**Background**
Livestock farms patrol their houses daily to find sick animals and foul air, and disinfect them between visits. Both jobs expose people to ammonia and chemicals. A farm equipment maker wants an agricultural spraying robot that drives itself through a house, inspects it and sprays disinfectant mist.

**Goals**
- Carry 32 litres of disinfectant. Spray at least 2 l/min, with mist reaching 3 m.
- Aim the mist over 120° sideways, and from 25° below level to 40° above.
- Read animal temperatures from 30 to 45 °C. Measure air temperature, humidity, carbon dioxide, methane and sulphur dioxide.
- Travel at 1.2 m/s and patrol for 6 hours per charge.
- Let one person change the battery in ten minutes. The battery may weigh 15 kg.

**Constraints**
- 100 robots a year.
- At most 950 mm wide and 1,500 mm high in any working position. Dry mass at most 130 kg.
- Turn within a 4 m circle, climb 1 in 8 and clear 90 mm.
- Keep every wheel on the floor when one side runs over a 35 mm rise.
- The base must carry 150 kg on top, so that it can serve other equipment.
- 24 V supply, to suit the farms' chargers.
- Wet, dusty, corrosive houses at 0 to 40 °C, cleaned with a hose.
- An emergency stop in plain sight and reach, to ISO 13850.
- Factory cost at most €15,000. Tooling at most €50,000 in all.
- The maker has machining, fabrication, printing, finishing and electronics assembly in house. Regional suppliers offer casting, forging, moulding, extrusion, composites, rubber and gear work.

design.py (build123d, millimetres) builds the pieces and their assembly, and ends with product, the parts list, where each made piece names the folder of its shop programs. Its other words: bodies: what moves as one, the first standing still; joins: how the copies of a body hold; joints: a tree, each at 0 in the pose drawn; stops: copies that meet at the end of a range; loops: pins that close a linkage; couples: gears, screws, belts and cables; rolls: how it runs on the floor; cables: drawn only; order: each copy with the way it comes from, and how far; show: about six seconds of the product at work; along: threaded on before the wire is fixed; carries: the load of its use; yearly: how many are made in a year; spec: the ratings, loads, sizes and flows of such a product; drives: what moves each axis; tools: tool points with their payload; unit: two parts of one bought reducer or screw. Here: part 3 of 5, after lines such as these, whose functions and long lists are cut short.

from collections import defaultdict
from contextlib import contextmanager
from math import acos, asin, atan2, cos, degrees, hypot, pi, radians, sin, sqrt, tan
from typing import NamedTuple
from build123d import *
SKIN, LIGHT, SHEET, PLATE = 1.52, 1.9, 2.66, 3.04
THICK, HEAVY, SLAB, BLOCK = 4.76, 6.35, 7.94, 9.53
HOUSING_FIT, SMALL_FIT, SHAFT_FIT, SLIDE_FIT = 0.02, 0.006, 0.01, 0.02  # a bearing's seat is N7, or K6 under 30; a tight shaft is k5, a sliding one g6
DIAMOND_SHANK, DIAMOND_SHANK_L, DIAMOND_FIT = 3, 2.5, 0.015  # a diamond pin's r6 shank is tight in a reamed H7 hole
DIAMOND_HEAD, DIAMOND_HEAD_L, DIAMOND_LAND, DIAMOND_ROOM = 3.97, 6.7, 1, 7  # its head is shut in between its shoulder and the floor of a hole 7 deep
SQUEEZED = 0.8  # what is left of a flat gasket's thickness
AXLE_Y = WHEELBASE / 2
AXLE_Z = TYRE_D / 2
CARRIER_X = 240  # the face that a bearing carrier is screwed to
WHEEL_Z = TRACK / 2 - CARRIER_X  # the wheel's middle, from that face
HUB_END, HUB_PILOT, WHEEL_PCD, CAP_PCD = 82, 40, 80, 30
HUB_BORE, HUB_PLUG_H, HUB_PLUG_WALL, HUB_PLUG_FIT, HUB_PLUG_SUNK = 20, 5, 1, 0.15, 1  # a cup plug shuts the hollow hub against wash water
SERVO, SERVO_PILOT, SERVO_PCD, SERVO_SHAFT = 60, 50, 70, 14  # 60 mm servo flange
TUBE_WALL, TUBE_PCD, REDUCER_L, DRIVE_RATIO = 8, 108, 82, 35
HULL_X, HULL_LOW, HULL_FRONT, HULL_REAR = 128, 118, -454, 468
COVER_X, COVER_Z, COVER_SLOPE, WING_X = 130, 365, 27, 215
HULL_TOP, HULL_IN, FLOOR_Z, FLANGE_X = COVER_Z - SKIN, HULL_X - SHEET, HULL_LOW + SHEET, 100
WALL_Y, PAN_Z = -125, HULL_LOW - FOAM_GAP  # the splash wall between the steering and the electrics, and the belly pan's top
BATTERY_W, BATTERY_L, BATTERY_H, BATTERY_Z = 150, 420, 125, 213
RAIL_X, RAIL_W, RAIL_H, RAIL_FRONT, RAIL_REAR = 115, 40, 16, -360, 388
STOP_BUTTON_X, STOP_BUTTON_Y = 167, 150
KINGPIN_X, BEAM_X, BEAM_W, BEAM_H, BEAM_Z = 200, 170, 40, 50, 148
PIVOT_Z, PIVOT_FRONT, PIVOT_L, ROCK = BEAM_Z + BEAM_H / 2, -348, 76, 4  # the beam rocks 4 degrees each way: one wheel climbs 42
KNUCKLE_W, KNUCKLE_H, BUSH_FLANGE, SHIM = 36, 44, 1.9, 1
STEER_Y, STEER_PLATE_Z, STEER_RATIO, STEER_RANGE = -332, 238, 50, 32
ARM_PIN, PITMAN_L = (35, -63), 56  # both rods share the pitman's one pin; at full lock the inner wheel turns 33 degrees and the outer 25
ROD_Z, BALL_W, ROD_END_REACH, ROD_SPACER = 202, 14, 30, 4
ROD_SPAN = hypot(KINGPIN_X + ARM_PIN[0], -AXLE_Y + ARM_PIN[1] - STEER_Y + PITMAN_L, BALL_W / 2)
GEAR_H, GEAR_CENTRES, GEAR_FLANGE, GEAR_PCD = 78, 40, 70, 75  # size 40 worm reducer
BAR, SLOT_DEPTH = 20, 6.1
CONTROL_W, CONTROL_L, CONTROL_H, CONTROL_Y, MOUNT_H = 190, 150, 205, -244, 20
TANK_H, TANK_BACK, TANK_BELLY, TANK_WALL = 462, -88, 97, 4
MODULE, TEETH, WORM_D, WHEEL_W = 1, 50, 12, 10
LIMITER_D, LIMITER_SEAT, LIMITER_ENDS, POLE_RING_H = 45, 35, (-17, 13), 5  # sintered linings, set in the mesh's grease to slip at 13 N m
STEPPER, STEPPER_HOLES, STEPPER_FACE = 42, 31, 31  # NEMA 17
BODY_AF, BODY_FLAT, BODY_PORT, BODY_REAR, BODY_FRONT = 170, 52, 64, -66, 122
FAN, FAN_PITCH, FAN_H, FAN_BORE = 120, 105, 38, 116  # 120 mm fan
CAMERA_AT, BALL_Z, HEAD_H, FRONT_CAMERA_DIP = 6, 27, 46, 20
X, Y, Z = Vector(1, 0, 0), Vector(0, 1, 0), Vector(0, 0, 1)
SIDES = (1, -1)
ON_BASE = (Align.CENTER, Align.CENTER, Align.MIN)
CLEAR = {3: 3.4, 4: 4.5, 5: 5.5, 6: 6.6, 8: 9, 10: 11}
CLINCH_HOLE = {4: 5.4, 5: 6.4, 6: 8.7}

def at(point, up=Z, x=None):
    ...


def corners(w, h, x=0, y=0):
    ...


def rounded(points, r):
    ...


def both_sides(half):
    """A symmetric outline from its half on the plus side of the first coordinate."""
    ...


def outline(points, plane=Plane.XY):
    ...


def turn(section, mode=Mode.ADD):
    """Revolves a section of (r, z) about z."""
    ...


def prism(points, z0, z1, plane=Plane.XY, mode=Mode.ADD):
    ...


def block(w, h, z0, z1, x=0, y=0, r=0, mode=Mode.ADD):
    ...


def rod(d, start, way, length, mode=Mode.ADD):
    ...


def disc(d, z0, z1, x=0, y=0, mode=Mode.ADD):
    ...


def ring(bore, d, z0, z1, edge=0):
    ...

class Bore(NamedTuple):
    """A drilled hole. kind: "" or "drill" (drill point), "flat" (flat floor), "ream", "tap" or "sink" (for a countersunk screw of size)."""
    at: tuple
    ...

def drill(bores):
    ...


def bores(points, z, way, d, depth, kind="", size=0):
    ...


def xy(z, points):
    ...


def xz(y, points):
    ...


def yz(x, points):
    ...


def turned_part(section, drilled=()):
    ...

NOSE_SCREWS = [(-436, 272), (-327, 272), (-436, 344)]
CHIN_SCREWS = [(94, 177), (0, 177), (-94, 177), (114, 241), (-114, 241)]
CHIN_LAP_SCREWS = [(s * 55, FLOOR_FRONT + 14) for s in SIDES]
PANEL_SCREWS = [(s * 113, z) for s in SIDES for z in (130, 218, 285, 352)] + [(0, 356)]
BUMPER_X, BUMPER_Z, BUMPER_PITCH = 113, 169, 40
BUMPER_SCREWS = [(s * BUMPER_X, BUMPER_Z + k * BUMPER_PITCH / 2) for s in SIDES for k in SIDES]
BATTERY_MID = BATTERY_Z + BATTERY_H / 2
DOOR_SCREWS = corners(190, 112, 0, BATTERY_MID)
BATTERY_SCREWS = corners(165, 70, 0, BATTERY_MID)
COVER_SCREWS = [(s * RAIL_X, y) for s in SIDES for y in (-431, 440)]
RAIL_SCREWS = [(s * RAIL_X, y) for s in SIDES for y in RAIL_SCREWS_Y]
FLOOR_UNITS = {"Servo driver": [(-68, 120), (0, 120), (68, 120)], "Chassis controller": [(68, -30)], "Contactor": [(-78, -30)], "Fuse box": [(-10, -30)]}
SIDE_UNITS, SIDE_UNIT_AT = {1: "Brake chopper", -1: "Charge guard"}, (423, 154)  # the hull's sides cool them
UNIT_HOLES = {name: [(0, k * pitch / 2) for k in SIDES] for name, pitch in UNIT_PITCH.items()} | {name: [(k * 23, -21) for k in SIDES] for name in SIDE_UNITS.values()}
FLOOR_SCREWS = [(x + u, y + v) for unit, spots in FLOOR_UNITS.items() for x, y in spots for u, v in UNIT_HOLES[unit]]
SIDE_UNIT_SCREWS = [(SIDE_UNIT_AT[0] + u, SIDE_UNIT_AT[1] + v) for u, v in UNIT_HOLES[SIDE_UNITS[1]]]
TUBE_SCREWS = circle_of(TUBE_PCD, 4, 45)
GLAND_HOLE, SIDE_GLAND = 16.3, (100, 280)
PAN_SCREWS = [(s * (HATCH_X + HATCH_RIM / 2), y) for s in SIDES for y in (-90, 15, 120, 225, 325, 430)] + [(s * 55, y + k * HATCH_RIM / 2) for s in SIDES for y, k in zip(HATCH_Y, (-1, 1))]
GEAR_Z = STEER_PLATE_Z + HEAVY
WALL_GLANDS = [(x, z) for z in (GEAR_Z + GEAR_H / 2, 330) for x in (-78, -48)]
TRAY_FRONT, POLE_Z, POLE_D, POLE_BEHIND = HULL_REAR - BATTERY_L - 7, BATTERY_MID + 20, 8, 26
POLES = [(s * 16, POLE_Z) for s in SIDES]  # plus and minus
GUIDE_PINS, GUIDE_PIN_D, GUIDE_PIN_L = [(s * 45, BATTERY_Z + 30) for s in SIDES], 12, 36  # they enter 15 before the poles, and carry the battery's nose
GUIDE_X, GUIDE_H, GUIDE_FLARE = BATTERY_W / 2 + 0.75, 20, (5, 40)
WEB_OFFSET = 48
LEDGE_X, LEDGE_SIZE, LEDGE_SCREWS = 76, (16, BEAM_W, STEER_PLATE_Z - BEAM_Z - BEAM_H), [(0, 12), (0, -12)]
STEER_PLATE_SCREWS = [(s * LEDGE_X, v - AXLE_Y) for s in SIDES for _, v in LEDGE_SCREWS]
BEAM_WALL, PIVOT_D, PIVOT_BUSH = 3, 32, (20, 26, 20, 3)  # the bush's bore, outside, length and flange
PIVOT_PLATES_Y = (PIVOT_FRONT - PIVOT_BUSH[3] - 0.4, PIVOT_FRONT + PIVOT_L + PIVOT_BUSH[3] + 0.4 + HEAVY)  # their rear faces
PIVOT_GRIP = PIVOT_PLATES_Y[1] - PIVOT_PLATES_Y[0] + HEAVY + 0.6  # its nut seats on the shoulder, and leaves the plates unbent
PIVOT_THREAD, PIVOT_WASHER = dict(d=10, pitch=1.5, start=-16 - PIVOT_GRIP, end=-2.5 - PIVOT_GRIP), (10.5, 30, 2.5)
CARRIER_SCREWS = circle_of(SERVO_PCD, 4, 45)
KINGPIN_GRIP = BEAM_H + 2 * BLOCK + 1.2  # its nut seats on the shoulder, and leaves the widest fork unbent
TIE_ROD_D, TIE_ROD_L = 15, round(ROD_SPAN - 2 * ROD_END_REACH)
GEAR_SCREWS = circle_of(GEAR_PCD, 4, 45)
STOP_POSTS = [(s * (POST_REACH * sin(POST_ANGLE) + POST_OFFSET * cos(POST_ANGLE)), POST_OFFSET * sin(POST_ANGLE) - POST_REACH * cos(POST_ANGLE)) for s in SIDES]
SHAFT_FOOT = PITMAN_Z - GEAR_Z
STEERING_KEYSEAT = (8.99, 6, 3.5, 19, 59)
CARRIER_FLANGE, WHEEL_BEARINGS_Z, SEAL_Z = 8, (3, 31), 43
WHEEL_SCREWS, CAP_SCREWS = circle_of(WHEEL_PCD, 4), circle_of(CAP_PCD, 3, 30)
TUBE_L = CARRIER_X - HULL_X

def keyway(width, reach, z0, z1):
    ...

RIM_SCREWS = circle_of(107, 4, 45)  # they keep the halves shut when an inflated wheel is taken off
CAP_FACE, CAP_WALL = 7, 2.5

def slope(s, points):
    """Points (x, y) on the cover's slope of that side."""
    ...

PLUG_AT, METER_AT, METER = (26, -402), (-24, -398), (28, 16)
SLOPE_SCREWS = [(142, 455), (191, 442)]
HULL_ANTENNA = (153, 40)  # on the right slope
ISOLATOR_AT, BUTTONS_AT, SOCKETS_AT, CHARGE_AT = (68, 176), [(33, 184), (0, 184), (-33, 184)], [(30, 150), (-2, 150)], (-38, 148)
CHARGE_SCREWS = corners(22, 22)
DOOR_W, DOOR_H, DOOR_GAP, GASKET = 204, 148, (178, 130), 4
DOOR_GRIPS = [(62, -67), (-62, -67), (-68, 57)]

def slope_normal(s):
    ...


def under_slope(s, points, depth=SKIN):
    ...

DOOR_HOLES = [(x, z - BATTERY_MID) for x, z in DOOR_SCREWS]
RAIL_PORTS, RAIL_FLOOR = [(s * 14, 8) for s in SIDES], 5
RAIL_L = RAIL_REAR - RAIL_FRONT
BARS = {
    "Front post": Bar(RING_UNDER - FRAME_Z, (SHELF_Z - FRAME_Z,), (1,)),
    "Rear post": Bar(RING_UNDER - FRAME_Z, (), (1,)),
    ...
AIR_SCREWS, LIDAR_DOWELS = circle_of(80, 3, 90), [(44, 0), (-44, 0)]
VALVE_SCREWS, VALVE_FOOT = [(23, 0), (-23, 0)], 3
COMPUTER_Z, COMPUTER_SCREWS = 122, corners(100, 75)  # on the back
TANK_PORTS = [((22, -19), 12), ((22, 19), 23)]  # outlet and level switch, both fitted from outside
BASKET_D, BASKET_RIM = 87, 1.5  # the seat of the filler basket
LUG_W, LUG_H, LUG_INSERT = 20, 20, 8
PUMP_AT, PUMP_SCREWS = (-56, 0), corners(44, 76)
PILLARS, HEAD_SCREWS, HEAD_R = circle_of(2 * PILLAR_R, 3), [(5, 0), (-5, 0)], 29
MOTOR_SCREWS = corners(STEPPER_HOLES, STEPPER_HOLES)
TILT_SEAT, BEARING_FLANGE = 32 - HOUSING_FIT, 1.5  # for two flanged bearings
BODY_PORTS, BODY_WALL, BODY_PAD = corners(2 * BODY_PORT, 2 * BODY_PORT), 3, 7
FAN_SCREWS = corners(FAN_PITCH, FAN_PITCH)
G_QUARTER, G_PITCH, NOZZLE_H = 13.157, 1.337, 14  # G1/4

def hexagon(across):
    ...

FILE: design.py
def make_clinch_nut(d):
    wide, high = {4: (7.9, 2), 5: (8.7, 2), 6: (11, 4)}[d]
    return turned_part([(d / 2, -0.9), (CLINCH_HOLE[d] / 2, -0.9), (CLINCH_HOLE[d] / 2, 0), (wide / 2, 0), (wide / 2, high), (d / 2, high)])


SLOT_NUT_TAPS = {5: [Bore((0, 0, -0.7), -Z, 5, 4.3, "tap")], 6: [Bore((0, 0, -1), -Z, 6, 6.5, "tap")]}


def make_slot_nut(d):
    """It slides along x, and its sprung ball keeps it where it is put; z = 0 is the profile's face."""
    half, length, floor = ([(2.9, -0.7), (2.9, -1.8), (5, -1.8), (5, -3.3), (3.4, -5)], 10, SLOT_DEPTH) if d == 5 else ([(3.9, -1), (3.9, -2.5), (7.7, -2.5), (7.7, -7.5)], 14, RAIL_H - RAIL_FLOOR)
    ball = {5: 1.5, 6: 2.5}[d]
    with BuildPart() as part:
        prism(both_sides(half), -length / 2, length / 2 + 4, Plane.YZ)
        with Locations((length / 2 + 1, 0, ball - floor)):
            Sphere(ball)
        drill(SLOT_NUT_TAPS[d])
    return part.part


CUBE_WALL, ANGLE_T, ANGLE_HOLE = 2.2, 3, 12.5


def make_corner_cube():
    with BuildPart() as part:
        Box(BAR, BAR, BAR)
        chamfer(part.edges(), 0.8)
        for way in (X, Y):
            drill([Bore(way * -BAR / 2, way, 10.5, BAR - CUBE_WALL, "flat"), Bore(way * -BAR / 2, way, CLEAR[5], BAR)])
    return part.part


def make_corner_bracket():
    with BuildPart() as part:
        prism([(0, 0), (22, 0), (22, ANGLE_T), (ANGLE_T, 20), (0, 20)], -9, 9, Plane.XZ)
        block(30, 14, ANGLE_T, 25, x=ANGLE_T + 15, mode=Mode.SUBTRACT)
        drill([Bore((ANGLE_HOLE, 0, 0), Z, CLEAR[6], ANGLE_T), Bore((0, 0, BAR / 2), X, CLEAR[5], ANGLE_T)])
    return part.part


BEARINGS = {"6005": (25, 32, 47, 12), "F6804": (20, 23.8, 32, 7), "6900": (10, 13.8, 22, 6), "686": (6, 8.2, 13, 5)}  # bore, inner ring, outside, width


def make_bearing(size, outer):
    bore, race, d, w = BEARINGS[size]
    section = ring(race + 0.4, d, 0, w, 0.3) if outer else ring(bore, race, 0, w, 0.3)
    if outer and size.startswith("F"):
        section[1:2] = [(d / 2 + 1.5, 0), (d / 2 + 1.5, BEARING_FLANGE), (d / 2, BEARING_FLANGE)]
    return turned_part(section)


def make_shaft_seal():
    """30 x 47 x 7, drawn free: its rim is a little over its seat, its lip under its shaft."""
    return turned_part([(23.6, 0), (23.6, 7, -0.4), (15.6, 7), (14.7, 3), (15.8, 1.5), (17.5, 5.5), (22, 5.5), (22, 0)])


def make_hub_plug():
    """DIN 443, drawn free; its rounded floor goes in first."""
    r, wall = (HUB_BORE + HUB_PLUG_FIT) / 2, HUB_PLUG_WALL
    return turned_part([(0, 0), (r, 0, 1.5 * wall), (r, HUB_PLUG_H), (r - wall, HUB_PLUG_H), (r - wall, wall, wall / 2), (0, wall)])


def make_washer(bore, d, t):
    return turned_part(ring(bore, d, 0, t))


def make_insert():
    return turned_part(ring(5, 6, -LUG_INSERT, 0))


def make_o_ring(bore, cord):
    with BuildPart() as part:
        Torus((bore + cord) / 2, cord / 2)
    return part.part


def make_pivot_bush():
    bore, d, length, flange = PIVOT_BUSH
    return turned_part([(bore / 2 + 0.01, flange, -0.5), (PIVOT_D / 2, flange), (PIVOT_D / 2, 0), (d / 2 + 0.02, 0), (d / 2 + 0.02, flange - length, -0.5), (bore / 2 + 0.01, flange - length)])


def make_grease_nipple():
    """DIN 71412 A."""
    with BuildPart() as part:
        turn([(0, -5.5), (3, -5.5), (3, 3), (2.2, 5), (3.25, 7.5, 1), (2, 10), (0, 10)])
        prism(hexagon(7), 0, 3)
    return part.part


SHAFT_NUT_H = 9.6


def make_shaft_nut():
    with BuildPart() as part:
        turn([(10, 0), (16, 0, -1), (16, 6.6), (14, 6.6), (14, SHAFT_NUT_H, 1), (10, SHAFT_NUT_H)])
        with PolarLocations(16, 4):
            Box(4, 4, 6.6, align=ON_BASE, mode=Mode.SUBTRACT)
    return part.part


def make_circlip(groove, outside, t, gap):
    with BuildPart() as part:
        turn(ring(groove, outside, 0, t))
        block(outside, gap, 0, t, x=outside / 2, mode=Mode.SUBTRACT)
    return part.part


def make_key(width, height, length):
    with BuildPart() as part:
        prism(rounded(corners(width, length), width / 2), 0, height, Plane.YZ)
    return part.part


def make_dowel(d, length):
    return turned_part([(0, 0), (d / 2, 0, -0.5), (d / 2, length, -0.5), (0, length)])


def make_diamond_pin():
    """The second pin of a pair, on its shoulder. Its lands, at +y and -y, clock the piece; along x the distance between the holes may stray by 0.06 in a reamed 4, and 0.16 in the lidar's 4.05."""
    r, land, shank = DIAMOND_HEAD / 2, DIAMOND_LAND / 2, (DIAMOND_SHANK + DIAMOND_FIT) / 2
    land_y = sqrt(r ** 2 - land ** 2)
    waist = land + land_y * tan(radians(30))
    with BuildPart() as part:
        turn([(0, -DIAMOND_SHANK_L), (shank, -DIAMOND_SHANK_L, -0.3), (shank, 0), (r, 0), (r, DIAMOND_HEAD_L, -0.5), (0, DIAMOND_HEAD_L)])
        for s in SIDES:
            prism([(s * land, land_y), (s * waist, 0), (s * land, -land_y), (s * 2 * r, -2 * r), (s * 2 * r, 2 * r)], 0, DIAMOND_HEAD_L, mode=Mode.SUBTRACT)
    return part.part


def make_gland(d, cable):
    with BuildPart() as part:
        turn([(0, -8), (d / 2, -8), (d / 2, 5.5), (0.66 * d, 5.5), (0.66 * d, 0.75 * d + 7), (0.48 * d, 0.75 * d + 13), (0, 0.75 * d + 13)])
        prism(hexagon(d + 3), 0, 3.5)
        disc(cable, -8, 30, mode=Mode.SUBTRACT)
    return part.part


def make_grommet(hole, t):
    """Its bead is pushed through the hole; its flange stays on top."""
    r, wall, bead = hole / 2, 3 if hole > 20 else 1.8, 0.05 * hole
    return turned_part([(r - wall, -2), (r, -2), (r + bead, 0), (r, 0), (r, t), (r + 2, t), (r + 2, t + 1.5, 1), (r - wall, t + 1.5, 1)])


MOUNT_TAPS = [Bore((0, 0, 0), Z, 5, 7, "tap"), Bore((0, 0, MOUNT_H), -Z, 5, 7, "tap")]


def make_rubber_mount():
    with BuildPart() as part:
        disc(20, 0, MOUNT_H)
        for tap in MOUNT_TAPS:
            rod(5, tap.at, tap.along, tap.depth + 1, Mode.SUBTRACT)
    return part.part


SPACER_H = 8
SPACER_TAP = [Bore((0, 0, SPACER_H), -Z, 3, 5.5, "tap")]


def make_board_spacer():
    with BuildPart() as part:
        prism(hexagon(5.5), 0, SPACER_H)
        disc(3, -6, 0)
        drill(SPACER_TAP)
    return part.part


# ---------------------------------------------------------------- bought drives

SERVO_FLANGE, DRIVE_MOTOR_L, STEERING_MOTOR_L = 8, 130, 92


def make_servo(length):
    """The case, with its face on z = 0 and its encoder cap behind."""
    with BuildPart() as part:
        block(SERVO, SERVO, 18 - length, 0, r=8)
        block(SERVO - 8, SERVO - 8, -length, 18 - length, r=12)
        for x, y in CARRIER_SCREWS:
            block(14, 14, -length, -SERVO_FLANGE, x * 1.07, y * 1.07, r=4, mode=Mode.SUBTRACT)
        disc(SERVO_PILOT, 0, 3)
        disc(30.6, 28 - length, -14, mode=Mode.SUBTRACT)
        disc(SERVO_SHAFT + 0.1, -14, 3, mode=Mode.SUBTRACT)
        drill(bores(CARRIER_SCREWS, 0, -Z, CLEAR[5], SERVO_FLANGE))
    return part.part


def make_servo_rotor(length):
    with BuildPart() as part:
        disc(30, 28.1 - length, -14.1)
        disc(SERVO_SHAFT, -15, 30)
        block(4, 5, 6, 30, x=7)
    return part.part


def servo_socket(z0):
    """The keyed sleeve that takes a servo's shaft."""
    disc(SERVO_SHAFT, z0, z0 + 31, mode=Mode.SUBTRACT)
    keyway(5, 9.3, z0, z0 + 31)


REDUCER_TAPS = bores(CARRIER_SCREWS, 0, -Z, 5, 11, "tap") + bores(CARRIER_SCREWS, -REDUCER_L, Z, 5, 11, "tap")


def make_reducer():
    with BuildPart() as part:
        disc(SERVO, -REDUCER_L, 0)
        block(SERVO, SERVO, -16, 0, r=8)
        block(SERVO, SERVO, -REDUCER_L, 20 - REDUCER_L, r=8)
        disc(SERVO_PILOT - 0.04, 0, 3)
        turn([(0, -REDUCER_L), (25.02, -REDUCER_L), (25.02, 3.5 - REDUCER_L), (12.1, 3.5 - REDUCER_L), (12.1, -40), (22, -40), (22, -12), (8.6, -12), (8.6, 3), (0, 3)], Mode.SUBTRACT)
        drill(REDUCER_TAPS)
    return part.part


def make_reducer_input():
    with BuildPart() as part:
        disc(24, 4 - REDUCER_L, -40.2)
        servo_socket(-REDUCER_L)
    return part.part


def make_reducer_output():
    with BuildPart() as part:
        turn([(0, -39.9), (21.5, -39.9), (21.5, -12.1), (8.5, -12.1), (8.5, 4), ((SERVO_SHAFT - SLIDE_FIT) / 2, 4), ((SERVO_SHAFT - SLIDE_FIT) / 2, 34, -0.5), (0, 34)])
        block(4, 5, 9, 32, x=7)
    return part.part


GEAR_INPUT = at((GEAR_CENTRES, GEAR_FLANGE, GEAR_H / 2), -Y, X)  # the servo's face
GEAR_TAPS = (bores(GEAR_SCREWS, 0, Z, 6, 10, "tap") + bores(GEAR_SCREWS, GEAR_H, -Z, 6, 10, "tap")
             + [Bore((GEAR_CENTRES + x, GEAR_FLANGE, GEAR_H / 2 + z), -Y, 5, 10, "tap") for x, z in CARRIER_SCREWS])


def make_steering_gear():
    with BuildPart() as part:
        disc(88, 0, GEAR_H)
        disc(60, -2.5, 0)
        block(118, 100, 6, GEAR_H - 6, x=9, r=12)
        rod(50, (GEAR_CENTRES, 45, GEAR_H / 2), Y, 12)
        prism(rounded(corners(SERVO, SERVO, GEAR_CENTRES, GEAR_H / 2), 8), -GEAR_FLANGE, 15 - GEAR_FLANGE, Plane.XZ)
        disc(30.2, -3, GEAR_H, mode=Mode.SUBTRACT)
        disc(62, 26, 52, mode=Mode.SUBTRACT)
        for d, length in ((50.04, 3.5), (24.2, 36), (18.4, 110)):
            rod(d, GEAR_INPUT.position, -Y, length, Mode.SUBTRACT)
        drill(GEAR_TAPS)
    return part.part


def make_steering_gear_input():
    with BuildPart() as part:
        disc(24, 4, 35.8)
        disc(18, 35, 109.8)
        servo_socket(0)
    return part.part


def make_steering_gear_output():
    with BuildPart() as part:
        turn([(9, 0), (15, 0), (15, 26.1), (30.5, 26.1), (30.5, 51.9), (15, 51.9), (15, GEAR_H), (9, GEAR_H)])
        keyway(6, 11.8, 0, GEAR_H)
    return part.part


def make_angle_sensor():
    with BuildPart() as part:
        disc(46, 0, 24)
        prism(rounded(corners(14, 90), 6.9), 0, 3, Plane.XY.rotated((0, 0, 45)))
        turn([(0, 0), (16, 0), (16, 5), (10.1, 5), (10.1, 21), (0, 21)], Mode.SUBTRACT)
        drill(bores(GEAR_SCREWS[1::2], 0, Z, CLEAR[6], 3))
    return part.part


def make_angle_sensor_rotor():
    return turned_part(ring(10, 20, 6, 20.8))


ROD_END_L, ROD_BALL = 48, 19


def make_rod_end():
    """SA10: its shank points along +x."""
    with BuildPart() as part:
        disc(28, -5.25, 5.25)
        rod(10, (10, 0, 0), X, ROD_END_L - 10)
        Sphere(ROD_BALL / 2 + 0.03, mode=Mode.SUBTRACT)
    return part.part


def make_rod_end_ball():
    with BuildPart() as part:
        Sphere(ROD_BALL / 2)
        Box(30, 30, BALL_W, mode=Mode.INTERSECT)
        Cylinder(5.05, 20, mode=Mode.SUBTRACT)
    return part.part


PAN_MOTOR_L, TILT_MOTOR_L = 30, 48


def make_stepper(length):
    with BuildPart() as part:
        prism(rounded(corners(STEPPER, STEPPER), -4), -length, 0)
        disc(21.95, 0, 2)
        block(6, 16, 1 - length, 9 - length, x=STEPPER / 2 + 3)
        turn([(0, -25), (11.2, -25), (11.2, -5), (2.55, -5), (2.55, 1), (7, 1), (7, 2), (0, 2)], Mode.SUBTRACT)
        drill(bores(MOTOR_SCREWS, 0, -Z, 3.2, length) + bores(MOTOR_SCREWS, -length, Z, 5.8, 4, "flat"))
    return part.part


def make_stepper_rotor():
    with BuildPart() as part:
        disc(22, -24.9, -5.1)
        disc(5, -6, 22)
        block(2, 6, 5, 22, x=3, mode=Mode.SUBTRACT)
    return part.part


LIMITER_KEYWAY, LIMITER_THREAD = (6, 11.6), dict(d=LIMITER_SEAT, pitch=1.5, start=LIMITER_ENDS[0] + 0.5, end=-8)
LIMITER_TAP = [Bore((0, -LIMITER_D / 2, 9), Y, 4, LIMITER_D / 2 - 9.5, "tap")]


def make_limiter_hub():
    """The wheel lies round z = 0, against the lining of the flange."""
    low, high = LIMITER_ENDS
    with BuildPart() as part:
        turn([(10.01, low), (LIMITER_SEAT / 2 - 0.03, low), (LIMITER_SEAT / 2 - 0.03, WHEEL_W / 2), (LIMITER_D / 2, WHEEL_W / 2), (LIMITER_D / 2, high, -0.5), (10.01, high, -0.5)])
        keyway(*LIMITER_KEYWAY, low, high)
        rod(4, LIMITER_TAP[0].at, Y, LIMITER_TAP[0].depth, Mode.SUBTRACT)
    return part.part


def make_limiter_nut():
    """With its disc spring, pressure ring and lining."""
    return turned_part(ring(LIMITER_SEAT, LIMITER_D, LIMITER_ENDS[0] + 0.5, -WHEEL_W / 2, 0.3))


def make_encoder_ring():
    with BuildPart() as part:
        turn([(10.02, 0), (15, 0), (15, 1), (LIMITER_D / 2, 1), (LIMITER_D / 2, POLE_RING_H), (10.02, POLE_RING_H)])
        keyway(*LIMITER_KEYWAY, 0, POLE_RING_H)
    return part.part


HEAD_SIZE = (16, 12, 16)


def make_encoder_head():
    with BuildPart() as part:
        block(*HEAD_SIZE[:2], 0, HEAD_SIZE[2], r=1)
        drill(bores(HEAD_SCREWS, 0, Z, CLEAR[3], 16) + bores(HEAD_SCREWS, 16, -Z, 5.7, 6, "flat"))
    return part.part


# ---------------------------------------------------------------- bought electrics, sensors and fittings

UNIT_SIZE = {"Servo driver": (66, 130, 34), "Chassis controller": (70, 100, 28), "Contactor": (50, 66, 58), "Fuse box": (80, 80, 30), "Converter": (52, 76, 30),
             "Network switch": (62, 90, 26), "Terminal block": (96, 50, 24), "Brake chopper": (62, 56, 26), "Charge guard": (62, 56, 18)}
TERMINAL_PITCH = 10


def unit_taps(name):
    return bores(UNIT_HOLES[name], 0, Z, 4, 8, "tap")


def make_unit(name):
    """A cased unit with ribs on its lid and a row of terminals at its +y end."""
    w, l, h = UNIT_SIZE[name]
    with BuildPart() as part:
        block(w, l, 0, h, r=3)
        block(w, 14, h - 12, h, y=l / 2 - 7, mode=Mode.SUBTRACT)
        with Locations((0, -7, h)), GridLocations(7, 1, w // 7 - 1, 1):
            Box(3, l - 26, 8, mode=Mode.SUBTRACT)
        with Locations((0, l / 2 - 7, h - 12)), GridLocations(TERMINAL_PITCH, 1, w // TERMINAL_PITCH, 1):
            Box(8, 10, 9, align=ON_BASE)
        drill(unit_taps(name))
    return part.part


COMPUTER_TAPS = bores(COMPUTER_SCREWS, 0, Z, 4, 8, "tap")


def make_computer():
    with BuildPart() as part:
        block(130, 100, 0, 56, r=4)
        with Locations((0, 0, 56)), GridLocations(9, 1, 13, 1):
            Box(5, 100, 24, mode=Mode.SUBTRACT)
        with Locations((0, -50, 20)), GridLocations(24, 1, 5, 1):
            Box(16, 12, 13, mode=Mode.SUBTRACT)
        drill(COMPUTER_TAPS)
    return part.part


def make_battery():
    """Its flange lies on z = 0, against the rear bulkhead, with a handle across a pocket; its sockets and guide bushes are sunk in its far end."""
    def face(points):
        return [(x, z - BATTERY_MID) for x, z in points]

    with BuildPart() as part:
        block(BATTERY_W, BATTERY_H, -BATTERY_L, 0, r=5)
        chamfer(part.edges().group_by(Axis.Z)[0], 2)
        block(BATTERY_W + 25, BATTERY_H, 0, 2, r=3)
        block(115, 80, -42, 2, r=10, mode=Mode.SUBTRACT)
        rod(14, (-60, 0, -5), X, 120)
        for points, d, depth in ((POLES, POLE_D, 16), (GUIDE_PINS, GUIDE_PIN_D + 0.4, GUIDE_PIN_L)):
            drill(bores(face(points), -BATTERY_L, Z, d, depth, "flat"))
            with Locations(*[(x, y, -BATTERY_L) for x, y in face(points)]):
                Cone(d / 2 + 1.5, d / 2, 1.5, align=ON_BASE, mode=Mode.SUBTRACT)
        drill(bores(face(BATTERY_SCREWS), 2, -Z, CLEAR[4], 2, "flat"))
    return part.part


def make_guide_pin():
    with BuildPart() as part:
        turn([(0, -15), (4, -15, -0.8), (4, 0), (GUIDE_PIN_D / 2, 0), (GUIDE_PIN_D / 2, GUIDE_PIN_L - 12), (2, GUIDE_PIN_L), (0, GUIDE_PIN_L)])
        prism(hexagon(17), 0, 5)
    return part.part

def panel_part(d, behind, front):
    """A threaded barrel behind the panel and a turned head before it."""
    turn([(0, -behind), (d / 2 - 1.5, -behind), (d / 2 - 1.5, -14), (d / 2, -14), (d / 2, 0), *front])


def make_pole_pin():
    with BuildPart() as part:
        panel_part(16, POLE_BEHIND, [(11, 0), (11, 3, -0.5), (POLE_D / 2, 3), (POLE_D / 2, 21, -2), (0, 21)])
    return part.part


def make_isolator():
    with BuildPart() as part:
        panel_part(20, 42, [(17, 0), (17, 9, -2), (0, 9)])
        block(8, 34, 9, 22, r=3)
    return part.part


def make_push_button():
    with BuildPart() as part:
        panel_part(16, 32, [(10, 0), (10, 3, -1.2), (7, 3), (7, 2), (6.5, 2), (6.5, 4, -0.5), (0, 4)])
    return part.part


def make_panel_socket():
    """With its screw cap on."""
    with BuildPart() as part:
        panel_part(16, 22, [(9.8, 0), (9.8, 2), (8, 2), (8, 3), (9.3, 3), (9.3, 11, -1), (0, 11)])
    return part.part


def make_charge_socket():
    """Two sunk contacts behind a keyed mouth and a rubber cap, on a square flange."""
    with BuildPart() as part:
        block(30, 30, 0, 2, r=4)
        turn([(0, -24), (10, -24), (10, 4), (11, 4), (11, 12, 2), (0, 12)])
        drill(bores(CHARGE_SCREWS, 0, Z, CLEAR[3], 2))
    return part.part


ANTENNA_TAIL = 16


def make_antenna():
    with BuildPart() as part:
        panel_part(16, ANTENNA_TAIL, [(20, 0), (20, 12, 5), (0, 13)])
    return part.part


KNOB_TAIL, PUMP_PLUG_TAIL, PUMP_PLUG_H = 18, 18, 14


def make_speed_knob():
    return turned_part([(0, -KNOB_TAIL), (4.5, -KNOB_TAIL), (4.5, -10), (5, -10), (5, 0), (9, 0), (9, 2), (7.5, 2), (7, 14, 1.5), (0, 14)])


def make_pump_plug():
    """A socket with its angled plug, which points along -y."""
    with BuildPart() as part:
        panel_part(16, PUMP_PLUG_TAIL, [(10, 0), (10, 8, -1), (7.5, 8), (7.5, PUMP_PLUG_H + 7, 3), (0, PUMP_PLUG_H + 7)])
        rod(9, (0, 0, PUMP_PLUG_H), -Y, 20)
    return part.part


def make_blanking_plug():
    return turned_part([(0, -6), (5.5, -6), (6.4, -SHEET), (6, -SHEET), (6, 0), (8.5, 0), (8.5, 2, 1.5), (0, 2.5)])


def make_top_plug():
    with BuildPart() as part:
        panel_part(20, 20, [(14, 0), (14, 3), (12, 3), (12, 8), (14, 8), (14, 26, -1), (12, 26), (11.5, 62, 3), (0, 62)])
        rod(12, (0, 0, 53), Y, 22)
    return part.part


COLLAR_T = 1.5


def make_stop_button():
    with BuildPart() as part:
        panel_part(22, 44, [(15, 0), (15, 9, -1), (8, 9), (8, 13), (19, 13), (19, 21, 5), (0, 23)])
    return part.part


def make_stop_collar():
    return turned_part(ring(22.3, 58, 0, COLLAR_T))


def make_voltmeter():
    with BuildPart() as part:
        block(METER[0] + 5, METER[1] + 5, 0, 2.5, r=1.5)
        block(METER[0] - 4, METER[1] - 4, 2, 2.5, mode=Mode.SUBTRACT)
        block(METER[0] - 0.3, METER[1] - 0.3, -16, 0)
    return part.part


LIDAR_D, LIDAR_WINDOW = 105, (14, 59)
QUARTER_INCH = dict(d=6.35, kind="tap", size=1.27)  # 1/4-20
LIDAR_TAP = [Bore((0, 0, 0), Z, depth=9, **QUARTER_INCH)]


def make_lidar():
    low, high = LIDAR_WINDOW
    with BuildPart() as part:
        turn([(0, 0), (LIDAR_D / 2, 0, -1), (LIDAR_D / 2, low), (49, low), (49, high), (LIDAR_D / 2, high), (LIDAR_D / 2, 76, 4), (0, 77)])
        drill(LIDAR_TAP + bores(LIDAR_DOWELS, 0, Z, 4.05, 7, "flat"))
    return part.part


def make_lidar_window():
    return turned_part(ring(98, LIDAR_D - 1.5, *LIDAR_WINDOW))


AIR_TAPS = bores(AIR_SCREWS, 0, Z, 4, 8, "tap")


def make_air_sensor():
    with BuildPart() as part:
        turn([(0, 0), (57, 0), (64, 15), (84, 16, 2), (84, 42, 3), (0, 44)])
        with Locations((0, 0, 8)), PolarLocations(61, 12):
            Box(10, 12, 3, mode=Mode.SUBTRACT)
        drill(AIR_TAPS)
    return part.part


def make_ball_head():
    """The socket, with its M5 stud and its clamp knob."""
    with BuildPart() as part:
        turn([(0, -5), (2.5, -5), (2.5, 0), (12, 0), (12, 5), (10.5, 7), (12.5, 14), (12.5, BALL_Z + 3.5, -2), (0, BALL_Z + 3.5)])
        rod(6, (0, 0, 18), X, 20)
        rod(15, (18, 0, 18), X, 11)
        with Locations((0, 0, BALL_Z)):
            Sphere(8.02, mode=Mode.SUBTRACT)
    return part.part


def make_ball_stud():
    reach = HEAD_H - BALL_Z
    with BuildPart() as part:
        Sphere(8)
        turn([(0, 0), (3, 0), (3, reach - 4), (11, reach - 4, -1), (11, reach), (3.175, reach), (3.175, reach + 5), (0, reach + 5)])
    return part.part


CAMERA_TAP = [Bore((0, 0, 0), Z, depth=6, **QUARTER_INCH)]


def make_thermal_camera():
    """It looks along +y."""
    with BuildPart() as part:
        block(60, 100, 0, 68)
        chamfer(part.edges(), 2)
        rod(36, (0, 50, 34), Y, 6)
        rod(24, (0, 56, 34), -Y, 4, Mode.SUBTRACT)
        for w, h, x, z in ((16, 14, 14, 15), (30, 9, -8, 33)):
            prism(corners(w, h, x, z), 42, 51, Plane.XZ, Mode.SUBTRACT)
        prism(corners(18, 10, 6, 53), 50, 56, Plane.XZ)
        for z in (15, 53):
            rod(10, (-16, -50, z), -Y, 5)
        drill(CAMERA_TAP)
    return part.part


def make_front_camera():
    """It looks along +y."""
    with BuildPart() as part:
        block(32, 44, 0, 32)
        chamfer(part.edges(), 1.5)
        for d, y, length in ((26, 22, 5), (31, 27, 10), (29, 37, 6), (32, 43, 6)):
            rod(d, (0, y, 16), Y, length)
        rod(26, (0, 49, 16), -Y, 3, Mode.SUBTRACT)
        drill(CAMERA_TAP)
    return part.part


def make_fan():
    with BuildPart() as part:
        disc(FAN, 0, FAN_H)
        for z in (0, FAN_H - 4):
            block(FAN, FAN, z, z + 4, r=8)
        for x, y in FAN_SCREWS:
            disc(9, 0, FAN_H, x, y)
        disc(FAN_BORE, 0, FAN_H, mode=Mode.SUBTRACT)
        disc(48, FAN_H - 5, FAN_H)
        with Locations((0, 0, FAN_H - 4)), PolarLocations(41, 4):
            Box(36, 4, 4, align=ON_BASE)
        disc(36, 8, FAN_H - 5)
        drill(bores(FAN_SCREWS, 0, Z, 4.3, FAN_H))
    return part.part


def make_fan_rotor():
    with BuildPart() as blade:
        for r, pitch, chord in ((23, 52, 31), (56, 32, 44)):
            with BuildSketch(Plane.YZ.offset(r)):
                with Locations((0, 17)):
                    Rectangle(chord, 1.5, rotation=pitch)
        loft()
        disc(FAN_BORE - 3, 0, FAN_H, mode=Mode.INTERSECT)
    with BuildPart() as part:
        turn([(0, 2), (25, 2, 4), (25, FAN_H - 6), (18.1, FAN_H - 6), (18.1, 7.9), (0, 7.9)])
        add([blade.part.rotate(Axis.Z, k * 360 / 7) for k in range(7)])
    return part.part


GUARD_WIRE, GUARD_RISE = 1.8, 6


def make_fan_guard():
    eye = BODY_PORT * sqrt(2)
    with BuildPart() as part:
        with Locations((0, 0, GUARD_RISE + 1.2)):
            for r in range(12, 67, 9):
                Torus(r, GUARD_WIRE / 2)
        disc(20, GUARD_RISE + 0.5, GUARD_RISE + 1.5)
        with PolarLocations(0, 4, 45):
            legs = [outline([(8, GUARD_RISE - 1), (eye - 11, GUARD_RISE - 1), (eye - 6, 0), (eye - 3, 0), (eye - 3, GUARD_WIRE), (eye - 5, GUARD_WIRE), (eye - 10, GUARD_RISE + 0.8), (8, GUARD_RISE + 0.8)],
                            Plane.XZ.offset(y)).face() for y in (-3.9, 2.1)]
            add([Solid.extrude(leg, -Y * GUARD_WIRE) for leg in legs])
        for x, y in BODY_PORTS:
            disc(10, 0, GUARD_WIRE, x, y)
            disc(CLEAR[4], 0, GUARD_WIRE, x, y, Mode.SUBTRACT)
    return part.part


PUMP_PORTS, PUMP_TOP = [(-15, 62), (15, 62)], 74
PUMP_TAPS = bores(PUMP_SCREWS, 0, Z, 4, 8, "tap") + bores(PUMP_PORTS, PUMP_TOP, -Z, G_QUARTER, 9, "tap", G_PITCH)


def make_pump():
    with BuildPart() as part:
        for x, y in PUMP_SCREWS:
            disc(15, 0, 12, x, y)
        block(60, 96, 12, 15, r=8)
        rod(54, (0, -75, 41), Y, 112)
        block(62, 50, 15, PUMP_TOP, y=60, r=8)
        block(34, 18, 26, 56, y=94, r=3)
        drill(PUMP_TAPS)
    return part.part


def fitting(body, bore):
    """A turned fitting with a G1/4 stud below z = 0."""
    return turned_part([(bore / 2, -8), (G_QUARTER / 2, -8), (G_QUARTER / 2, 0), *body, (bore / 2, body[-1][1])])


def make_pump_inlet():
    return fitting([(9, 0), (9, 20, -1), (8, 20), (8, 24)], 7)


def make_filler_basket():
    """Its windows are spanned with mesh, which is left off."""
    with BuildPart() as part:
        turn([(0, -70), (33, -70), (40, -BASKET_RIM), (BASKET_D / 2 - 0.2, -BASKET_RIM), (BASKET_D / 2 - 0.2, 0), (38.5, 0), (31.7, -68.5), (0, -68.5)])
        with Locations((0, 0, -40)), PolarLocations(36, 6):
            Box(16, 26, 46, mode=Mode.SUBTRACT)
    return part.part


def make_check_valve():
    return fitting([(9, 0), (9, 34, -1), (7, 34), (7, 44)], 6)


def make_tank_outlet():
    """Its flange is spun onto the tank's underside, z = 0."""
    d = TANK_PORTS[0][1]
    return turned_part([(3.5, -32), (5, -32), (5, -18), (8, -18), (8, -4), (13, -4, -1), (13, 0), (d / 2 - 0.1, 0), (d / 2 - 0.1, TANK_WALL), (3.5, TANK_WALL)])


def make_hose_elbow():
    with BuildPart() as part:
        disc(17, -44, -20)
        rod(17, (0, 0, -37), X, 24)
        disc(10, -32, -20, mode=Mode.SUBTRACT)
        disc(7, -40, -20, mode=Mode.SUBTRACT)
        rod(7, (0, 0, -37), X, 24, Mode.SUBTRACT)
    return part.part


LEVEL_TAIL = 16


def make_level_switch():
    """It goes up through the tank's floor, z = 0."""
    with BuildPart() as part:
        turn([(0, -LEVEL_TAIL), (7, -LEVEL_TAIL), (7, 9), (10.5, 9), (10.5, 11), (4, 11), (4, 16), (10.5, 16, 2), (10.5, 38, 2), (4, 38), (4, 50), (0, 50)])
        prism(hexagon(22), -10, -3)
    return part.part


def make_level_seal():
    """The switch's nut draws it up, so that it swells behind the hole."""
    r, squeeze = TANK_PORTS[1][1] / 2, 0.8
    return turned_part([(7, -3), (15, -3), (15, 0), (r + squeeze, 0), (r + squeeze, TANK_WALL), (r + 1.2, TANK_WALL), (r - 1, 9), (7, 9)])


VALVE_PORT_Z = 14
VALVE_TAPS = [Bore((0, -22, VALVE_PORT_Z), Y, G_QUARTER, 9, "tap", G_PITCH)]


def make_valve():
    with BuildPart() as part:
        block(32, 44, 0, 26, r=3)
        block(58, 20, 0, VALVE_FOOT, r=3)
        disc(30, 26, 62)
        block(14, 12, 40, 56, y=19)
        rod(14, (0, 22, VALVE_PORT_Z), Y, 16)
        rod(6, (0, 38, VALVE_PORT_Z), -Y, 60, Mode.SUBTRACT)
        drill(VALVE_TAPS + bores(VALVE_SCREWS, 0, Z, CLEAR[4], VALVE_FOOT))
    return part.part


def make_tee():
    with BuildPart() as part:
        disc(G_QUARTER, -8, 0)
        disc(17, 0, 22)
        rod(14, (-22, 0, 17), X, 44)
        disc(6, -8, 17, mode=Mode.SUBTRACT)
        rod(6, (-22, 0, 17), X, 44, Mode.SUBTRACT)
    return part.part


COUPLING_TAP, NOZZLE_WASHER = [Bore((0, 0, 0), Z, G_QUARTER, 12, "tap", G_PITCH)], 1.3  # the nozzle's end squeezes the washer to 1


def make_hose_coupling():
    with BuildPart() as part:
        prism(hexagon(17), 0, 18)
        disc(14, 18, 30)
        disc(G_QUARTER, 0, 12, mode=Mode.SUBTRACT)
        disc(6, 0, 30, mode=Mode.SUBTRACT)
    return part.part


# ---------------------------------------------------------------- putting it together

PLACES, BODIES, JOINS, GROUPS, ORDER = defaultdict(list), defaultdict(list), [], {}, []
now = {"frame": Location(), "body": "chassis", "steps": ORDER}
HERE = Location()


@contextmanager
def within(frame=HERE, body=None, steps=None):
    """What follows is placed in that frame, moves with that body, or is added to those steps."""
    before = dict(now)
    now.update(frame=now["frame"] * frame, body=body or now["body"], steps=now["steps"] if steps is None else steps)
    yield
    now.update(before)


def spot(p, frame=None):
    return [round(v, 3) for v in ((frame or now["frame"]) * Pos(Vector(p))).position]


def heading(v, frame=None):
    return [round(a, 6) for a in ((frame or now["frame"]) * Pos(Vector(v))).position - (frame or now["frame"]).position]


def copy(piece, place=HERE, body=None):
    PLACES[piece].append(now["frame"] * place)
    BODIES[body or now["body"]].append(name := f"{piece}-{len(PLACES[piece])}")
    return name


def step(names, come=Z, travel=300, then=(), **words):
    """`then` is the rest of their way from outside."""
    words |= {"path": [heading(move) for move in (come * travel, *then)]} if then else {}
    now["steps"].append({"put": names} | (words if "path" in words else {"from": heading(come), "travel": travel, **words}))
    return names


def join(kind, one, *others):
    JOINS.extend([one, other, kind] for other in others)


def put(piece, *places, come=Z, travel=300, body=None, **joined):
    """Puts copies of a piece in one step; press=, weld= and the like join them to other copies."""
    names = step([copy(piece, place, body) for place in places or [HERE]], come, travel)
    for kind, others in joined.items():
        for name in names:
            join(kind, name, *([others] if isinstance(others, str) else others))
    return names[0] if len(names) == 1 else names


def unit(parts, place=HERE, come=Z, travel=300):
    """Puts the parts of one bought unit, each on its body."""
    return step([copy(piece, place, body) for piece, body in parts.items()], come, travel)


@contextmanager
def aside(name, come=Z, travel=300, frame=HERE, body=None, **words):
    """What follows is built on the bench, then put in as one."""
    name, steps = f"{name} {sum(n.rpartition(' ')[0] == name for n in GROUPS) + 1}", []
    with within(frame, body):
        with within(steps=steps):
            yield
        GROUPS[name] = steps
        step(["@" + name], come, travel, **words)


def screws(size, points, out=Z, travel=None, then=()):
    """Screws whose heads bear at these points and look toward `out`."""
    travel = travel or float(size.rpartition("x")[2]) + 3
    return step([copy(size, at(p, out)) for p in points], out, travel, then)


def clinch(d, points, out, sheet):
    put(f"Clinch nut M{d}", *[at(p, out) for p in points], come=out, travel=6, press=sheet)


def locating_pins(points, z, depth, seat):
    """A dowel and a diamond pin, whose lands are set square to the line between the two."""
    dowel, diamond = (Vector(x, y, z) for x, y in points)
    put("Dowel 4x8", Pos(dowel - Z * depth), press=seat)
    put("Diamond pin", at(diamond, Z, dowel - diamond), press=seat)


def bearing(size, z, come, outer, inner, seat=None):
    rings = unit({f"Bearing {size} outer": outer, f"Bearing {size} inner": inner}, Pos(0, 0, z), come, 100)
    if seat:
        join("press", rings[0], seat)
    return rings


SLOTTED = {}


def bar(piece, start, along, up, come=Z, travel=300):
    """A profile; its slot nuts are slid in on the bench."""
    place = at(start, along, up.cross(along))
    with aside(piece, come, travel):
        name = put(piece, place)
        SLOTTED[name] = (now["steps"], now["frame"] * place, RAIL_L if piece == "Top rail" else BARS[piece].length)
    return name


def slot_nuts(d, profile, points, out):
    steps, place, length = SLOTTED[profile]
    along = Vector(heading(Z, place))
    if len(steps) == 1:
        steps.append({"put": [], "from": list(along), "travel": length + 10})
    steps[1]["put"] += [copy(f"Slot nut M{d}", now["frame"].inverse() * at(spot(p), Vector(heading(out)), along)) for p in points]


def slot_screws(size, profile, points, out, grip, then=()):
    """Screws through a piece `grip` thick into slot nuts; the points lie on the profile's face."""
    slot_nuts(int(size.split("M")[1][0]), profile, points, out)
    screws(size, [Vector(p) + out * grip for p in points], out, then=then)


def joint_screws(points, out):
    """Screws across one profile into the end of the next; the points lie on the first one's axis."""
    screws("Cap screw M5x25", [Vector(p) + out * (BAR / 2 - SLOT_DEPTH) for p in points], out, 35)


def panel_parts(piece, points, out, t, nut, nut_h, then=()):
    across_ = Y if abs(out.X) > 0.9 else X
    put(piece, *[at(p, out, across_) for p in points], come=out, travel=60)
    step([copy(nut, at(Vector(p) - out * (t + nut_h), out, across_)) for p in points], -out, 60, then)


def glands(points, out, t, *then):
    panel_parts("Gland M16", points, out, t, "Gland nut M16", 5, then)


HAND = {1: "left", -1: "right"}


def side_of(points, s):
    return [p for p in points if p[0] * s > 0]


def wheel_frame(s, y):
    return at((s * CARRIER_X, y, AXLE_Z), s * X, s * Y)


def build_hull():
    sides = []
    for s in SIDES:
        with aside("hull side", s * X):
            sides.append(put(f"Hull side {HAND[s]}"))
            clinch(6, yz(s * HULL_IN, [(AXLE_Y + u, AXLE_Z + v) for u, v in TUBE_SCREWS]), -s * X, sides[-1])
            clinch(4, yz(s * HULL_IN, NOSE_SCREWS), -s * X, sides[-1])
            for d, points in ((6, RAIL_SCREWS), (4, COVER_SCREWS)):
                clinch(d, xy(HULL_TOP - SHEET, side_of(points, s)), -Z, sides[-1])
        if s > 0:
            rear = put("Rear bulkhead", at((0, HULL_REAR, 0), -Y, X), come=Y)
    join("weld", rear, *sides)  # MAG fillets, as all of the hull's
    tray_ = put("Battery tray", come=-Y, travel=950, weld=[rear, *sides])
    for s in SIDES:
        put("Battery guide", at((s * GUIDE_X, 0, BATTERY_Z + GUIDE_H / 2), s * Z, s * X), weld=tray_)
    webs = put("Axle web", *[at((0, y, 0), -Y, X) for y in (AXLE_Y - WEB_OFFSET, AXLE_Y + WEB_OFFSET + THICK)], come=-Z, weld=[tray_, *sides])
    put("Pivot plate", *[at((0, y, 0), -Y, X) for y in PIVOT_PLATES_Y], come=-Z, weld=sides)
    put("Front bulkhead", at((0, HULL_FRONT + THICK, 0), -Y, X), come=-Y, weld=sides)
    wall = put("Splash wall", at((0, WALL_Y, 0), -Y, X), come=-Z, weld=sides)
    with aside("floor frame", -Z):
        frame = put("Floor frame", Pos(0, 0, HULL_LOW), weld=[rear, wall, *webs, *sides])
        clinch(4, xy(FLOOR_Z, PAN_SCREWS + CHIN_LAP_SCREWS), Z, frame)
    panel_parts("Pole pin", xz(TRAY_FRONT, POLES), Y, SHEET, "Thin nut M16", 8)
    put("Guide pin", *[at(p, Y, X) for p in xz(TRAY_FRONT, GUIDE_PINS)], come=Y, travel=60)
    put("Lock nut M8", *[at(p, -Y, X) for p in xz(TRAY_FRONT - SHEET, GUIDE_PINS)], come=-Y, travel=30)
    for s in SIDES:
        step([copy(SIDE_UNITS[s], at((s * HULL_IN, *SIDE_UNIT_AT), -s * X, -s * Y))], -s * X, 24, [-13 * Y, -200 * Z])
        screws("Button screw M4x8", yz(s * HULL_X, SIDE_UNIT_SCREWS), s * X)
        glands(yz(s * HULL_X, [SIDE_GLAND]), s * X, SHEET)


def build_front_axle():
    """It goes up into the hull's notches, and the pin in from behind."""
    with aside("front axle", -Z, body="front axle"):
        beam = put("Front beam", at((0, -AXLE_Y, PIVOT_Z), X, Y))
        tube = put("Pivot tube", at((0, PIVOT_FRONT, PIVOT_Z), Y), come=Y, weld=beam)
        for s in SIDES:
            for z, come in ((BEAM_Z - BLOCK, -Z), (BEAM_Z + BEAM_H, Z)):
                put("Fork ear", at((s * KINGPIN_X, -AXLE_Y, z), Z, s * X), come=come, weld=beam)
        put("Steering ledge", *[Pos(s * LEDGE_X, -AXLE_Y, BEAM_Z + BEAM_H) for s in SIDES], weld=beam)
        for y, out in ((PIVOT_FRONT, -Y), (PIVOT_FRONT + PIVOT_L, Y)):
            put("Pivot bush", at((0, y, PIVOT_Z), out), come=out, press=tube)
    with within(at((0, PIVOT_PLATES_Y[1], PIVOT_Z), Y, Z)):
        join("press", *step([copy("Pivot pin")], Z, 116, [300 * X]), "Pivot plate-2")
        for piece, beyond in (("Pivot washer", 0), ("Lock nut M10", PIVOT_WASHER[2])):
            step([copy(piece, at((0, 0, -PIVOT_GRIP - beyond), -Z))], -Z, 25, [-200 * X])


def foam_gasket(piece, holes_):
    """It lies on z = 0, with a sleeve in each hole."""
    with aside("gasket"):
        gasket = put(piece)
        put("Gasket sleeve", *[Pos(u, v, 0) for u, v in holes_], travel=10, press=gasket)


def build_floor():
    with aside("floor", -Z):
        put("Hull floor", Pos(0, 0, PAN_Z - LIGHT))
        for name, spots in FLOOR_UNITS.items():
            put(name, *[Pos(x, y, PAN_Z) for x, y in spots])
        screws("Button screw M4x8", xy(PAN_Z - LIGHT, FLOOR_SCREWS), -Z)  # with sealant
        with within(Pos(0, 0, PAN_Z)):
            foam_gasket("Floor gasket", PAN_SCREWS)
    screws("Button screw M4x10", xy(PAN_Z - LIGHT, PAN_SCREWS), -Z)


def build_hub(fixed, wheel):
    with aside("hub", travel=100):
        carrier = put("Bearing carrier", body=fixed)
        inner = bearing("6005", WHEEL_BEARINGS_Z[0], -Z, fixed, wheel, carrier)
        put("Hub spacer", body=wheel)
        outer = bearing("6005", WHEEL_BEARINGS_Z[1], Z, fixed, wheel, carrier)
        put("Shaft seal", Pos(0, 0, SEAL_Z + 0.5), body=fixed, press=carrier)
        hub = put("Hub", body=wheel, press=[inner[1], outer[1]])
        put("Circlip 25", Pos(0, 0, WHEEL_BEARINGS_Z[0] - 1.2), come=-X, travel=40, body=wheel)
        put("Hub plug", Pos(0, 0, HUB_END - HUB_PLUG_SUNK - HUB_PLUG_H), travel=20, body=wheel, press=hub)


def build_wheel(s, y, wheel):
    with within(wheel_frame(s, y), wheel):
        with aside("wheel", frame=Pos(0, 0, WHEEL_Z)):
            outer = put("Rim half")
            put("Tyre valve", come=-Y, travel=20, press=outer)  # it belongs to the inner tube, which is left off
            tyre = put("Tyre", HERE if s < 0 else Rot(180, 0, 0), come=-Z, press=outer)
            put("Rim half", Rot(180, 0, 0), come=-Z, press=tyre)
            screws("Cap screw M5x12", xy(LIGHT, RIM_SCREWS))
            put("Lock nut M5", *[at((x, y, -LIGHT), -Z) for x, y in RIM_SCREWS], come=-Z, travel=20)
        screws("Cap screw M8x12", xy(WHEEL_Z + LIGHT, WHEEL_SCREWS))
        put("Hub cap", Pos(0, 0, HUB_END))
        screws("Button screw M4x16", xy(HUB_END + CAP_FACE, CAP_SCREWS))


def build_servo(name, rotor, sleeve):
    shaft = unit({name: None, name + " rotor": rotor}, come=-Z, travel=60)[1]
    join("press", shaft, sleeve)  # keyed, and gripped by a clamp collar inside the reducer
    screws("Cap screw M5x16", xy(-SERVO_FLANGE, CARRIER_SCREWS), -Z)


def build_rear_drive(s):
    wheel, rotor = f"{HAND[s]} rear wheel", f"{HAND[s]} drive rotor"
    with aside("drive", frame=wheel_frame(s, AXLE_Y), travel=400):
        with within(Pos(0, 0, -TUBE_WALL)):
            _, sleeve, _ = unit({"Reducer": None, "Reducer input": rotor, "Reducer output": wheel})
            with within(Pos(0, 0, -REDUCER_L)):
                build_servo("Drive motor", rotor, sleeve)
        put("Axle tube")
        build_hub("chassis", wheel)  # it slides onto the reducer's key
        screws("Cap screw M5x25", xy(CARRIER_FLANGE, CARRIER_SCREWS), travel=90)
    with within(wheel_frame(s, AXLE_Y)):
        screws("Cap screw M6x16", xy(8 - TUBE_L, TUBE_SCREWS), travel=220)


def build_knuckle(s):
    knuckle, pivot = f"{HAND[s]} knuckle", Pos(s * KINGPIN_X, -AXLE_Y, 0)
    low, top, arm = PIVOT_Z - KNUCKLE_H / 2, PIVOT_Z + KNUCKLE_H / 2, ROD_Z - BALL_W / 2 - ROD_SPACER
    with aside("knuckle", s * X, body=knuckle):
        with within(at((s * KINGPIN_X, -AXLE_Y, AXLE_Z), s * X, s * Y)):
            block_ = put("Knuckle")
        put("Steering arm", pivot * (Pos(0, 0, arm - SLAB) if s > 0 else Pos(0, 0, arm) * Rot(0, 180, 0)), come=-Y, weld=block_)
        put("Grease nipple", pivot * at((0, s * KNUCKLE_W / 2, PIVOT_Z), s * Y), come=s * Y, travel=20)
        for z, out in ((top, Z), (low, -Z)):
            with within(pivot * at((0, 0, z), out)):
                put("Kingpin bush", press=block_)
                put("Kingpin seal", Pos(0, 0, (BEAM_H - KNUCKLE_H) / 4), travel=20)
                put("Kingpin shim", Pos(0, 0, (BEAM_H - KNUCKLE_H) / 2 - SHIM - 0.05), travel=20, body="front axle")  # picked to leave 0.1 to 0.2 of float in the fork as welded
        with within(wheel_frame(s, -AXLE_Y)):
            build_hub(knuckle, f"{HAND[s]} front wheel")
            screws("Cap screw M5x16", xy(CARRIER_FLANGE, CARRIER_SCREWS), travel=90)
    head = BEAM_Z + BEAM_H + BLOCK
    with within(pivot, "front axle"):
        put("Kingpin", Pos(0, 0, head), press=f"Fork ear-{3 - s}")
        for piece, below in (("Washer M8", 0), ("Lock nut M8", 1.6)):
            put(piece, at((0, 0, head - KINGPIN_GRIP - below), -Z), come=-Z, travel=40)


def rod_pins(s):
    """On the pitman's pin the right rod lies over the left."""
    return Vector(0, STEER_Y - PITMAN_L, ROD_Z - s * BALL_W / 2), Vector(s * (KINGPIN_X + ARM_PIN[0]), -AXLE_Y + ARM_PIN[1], ROD_Z)


def build_tie_rod(s):
    inner, outer = rod_pins(s)
    along = (outer - inner).normalized()
    frame = at((inner + outer) / 2, along.cross(Z).cross(along), along)
    put("Rod spacer", Pos(outer - Z * (BALL_W / 2 + ROD_SPACER)), travel=20, body=f"{HAND[s]} knuckle")
    with aside("tie rod", frame=frame, body=f"{HAND[s]} tie rod", path=[[0, 0, 8], [s * 300, 0, 0]]):
        put("Tie rod", Rot(0, 90, 0))
        for end, pin, body in ((-1, inner, "steering"), (1, outer, f"{HAND[s]} knuckle")):
            with aside("rod end", end * X, 60):
                step([copy("Rod end", at((end * ROD_SPAN / 2, 0, 0), Z, -end * X)), copy("Rod end ball", frame.inverse() * Pos(pin), body)])
                put("Thin nut M10", at((end * TIE_ROD_L / 2, 0, 0), end * X, Y), come=-end * X, travel=40)
    with within(body=f"{HAND[s]} knuckle"):
        screws("Hex bolt M10x40", [outer + Z * BALL_W / 2])
        put("Lock nut M10", at(outer - Z * (BALL_W / 2 + ROD_SPACER + SLAB), -Z), come=-Z, travel=20)


STEER = Pos(0, STEER_Y, GEAR_Z)


def build_steering():
    glands(xz(WALL_Y - SKIN, WALL_GLANDS), -Y, SKIN)
    with aside("steering gear", frame=STEER, body="front axle"):
        base = put("Steering plate", Pos(0, 0, -HEAVY))
        put("Stop post", *[Pos(x, y, 0) for x, y in STOP_POSTS], come=-Z, weld=base)
        *_, sleeve = step([copy("Steering gear"), copy("Steering gear output", body="steering"), copy("Steering gear input", GEAR_INPUT, "steering rotor")])
        screws("Cap screw M6x16", xy(-HEAVY, GEAR_SCREWS), -Z)
        with within(GEAR_INPUT):
            build_servo("Steering motor", "steering rotor", sleeve)
        with within(body="steering"):
            with aside("pitman", -Z):
                shaft = put("Steering shaft")
                put("Pitman arm", Pos(0, 0, SHAFT_FOOT), come=-Z, weld=shaft)
                screws("Hex bolt M10x50", [(0, -PITMAN_L, SHAFT_FOOT + SLAB)])
                r, _, depth, z0, z1 = STEERING_KEYSEAT
                put("Key 6x6x40", Pos(r - depth, 0, (z0 + z1) / 2), come=X, press=shaft)
            put("E-clip 12", Pos(0, 0, GEAR_H), come=-X, travel=70)
        join("clamp", unit({"Angle sensor": None, "Angle sensor rotor": "steering"}, Pos(0, 0, GEAR_H))[1], shaft)
        screws("Button screw M6x10", xy(GEAR_H + 3, GEAR_SCREWS[1::2]))
    with within(body="front axle"):
        screws("Cap screw M6x16", xy(GEAR_Z, STEER_PLATE_SCREWS), travel=140)
    put("Lock nut M10", at(rod_pins(1)[0] - Z * BALL_W / 2, -Z), come=-Z, travel=20, body="steering")


def slope_frame(s, point):
    return at(slope(s, [point])[0], slope_normal(s), Y)


def stop_button_frame(s):
    return slope_frame(s, (STOP_BUTTON_X, STOP_BUTTON_Y))


def build_stop_button(t):
    put("Stop collar")
    panel_parts("Stop button", [(0, 0, COLLAR_T)], Z, COLLAR_T + t, "Panel nut M22", 5)


def build_covers():
    put("Chin plate", come=-Y)
    screws("Button screw M4x8", xz(HULL_FRONT - SKIN, CHIN_SCREWS), -Y)
    screws("Button screw M4x8", xy(HULL_LOW - SKIN, CHIN_LAP_SCREWS), -Z)
    put("Nose guard", come=-Y)
    for s in SIDES:
        screws("Button screw M4x8", yz(s * (HULL_X + SKIN), NOSE_SCREWS), s * X)
    with aside("cover"):
        skin = put("Cover")
        for s in SIDES:
            with within(stop_button_frame(s)):
                build_stop_button(SKIN)
        with within(slope_frame(-1, HULL_ANTENNA)):
            panel_parts("Antenna", [(0, 0, 0)], Z, SKIN, "Thin nut M16", 8)
        panel_parts("Top plug", [(*PLUG_AT, COVER_Z)], Z, SKIN, "Thin nut M20", 10)
        put("Voltmeter", Pos(*METER_AT, COVER_Z), glue=skin)
    screws("Button screw M4x8", xy(COVER_Z, COVER_SCREWS))
    rails = [bar("Top rail", (s * RAIL_X, RAIL_REAR, COVER_Z), -Y, Z) for s in SIDES]
    screws("Button screw M6x16", xy(COVER_Z + RAIL_FLOOR, RAIL_SCREWS), travel=30)
    for s, rail in zip(SIDES, rails):
        for y, out in ((RAIL_FRONT, -Y), (RAIL_REAR, Y)):
            put("Rail cap", at((s * RAIL_X, y, COVER_Z), out, Z.cross(out)), come=out, travel=15, glue=rail)
    y = HULL_REAR + SKIN
    with aside("rear panel", Y):
        panel = put("Rear panel")
        for s in SIDES:
            clinch(4, under_slope(s, SLOPE_SCREWS, 2 * SKIN), -slope_normal(s), panel)
        panel_parts("Isolator", xz(y, [ISOLATOR_AT]), Y, SKIN, "Thin nut M20", 10)
        panel_parts("Push button", xz(y, BUTTONS_AT), Y, SKIN, "Thin nut M16", 8)
        panel_parts("Panel socket", xz(y, SOCKETS_AT), Y, SKIN, "Thin nut M16", 8)
        with within(at((CHARGE_AT[0], y, CHARGE_AT[1]), Y, X)):
            put("Charge socket", travel=60)
            screws("Button screw M3x10", xy(2, CHARGE_SCREWS))
            put("Lock nut M3", *[at(p, -Z) for p in xy(-SKIN, CHARGE_SCREWS)], come=-Z, travel=40)
    screws("Button screw M4x8", xz(y, PANEL_SCREWS), Y)
    for s in SIDES:
        screws("Button screw M4x8", slope(s, SLOPE_SCREWS), slope_normal(s))
    put("Bumper", *[at((s * BUMPER_X, y, BUMPER_Z), Y, X) for s in SIDES], come=Y)
    screws("Button screw M4x12", xz(y + 6, BUMPER_SCREWS), Y, 25)
    put("Battery", at((0, HULL_REAR, BATTERY_MID), Y, -X), come=Y, travel=480)
    screws("Button screw M4x8", xz(HULL_REAR + 2, BATTERY_SCREWS), Y)
    with aside("door gasket", frame=at((0, y, BATTERY_MID), Y, X)):
        gasket = put("Door gasket")
        put("Door sleeve", *[Pos(u, v, 0) for u, v in DOOR_HOLES], travel=10, press=gasket)
    with aside("door", frame=at((0, y + SQUEEZED * GASKET, BATTERY_MID), Y, -X)):
        door = put("Battery door")
        put("Door grip", *[Pos(-u, v, SKIN) for u, v in DOOR_GRIPS], travel=10, glue=door)
    screws("Button screw M4x12", xz(y + SQUEEZED * GASKET + SKIN, DOOR_SCREWS), Y)
    return rails
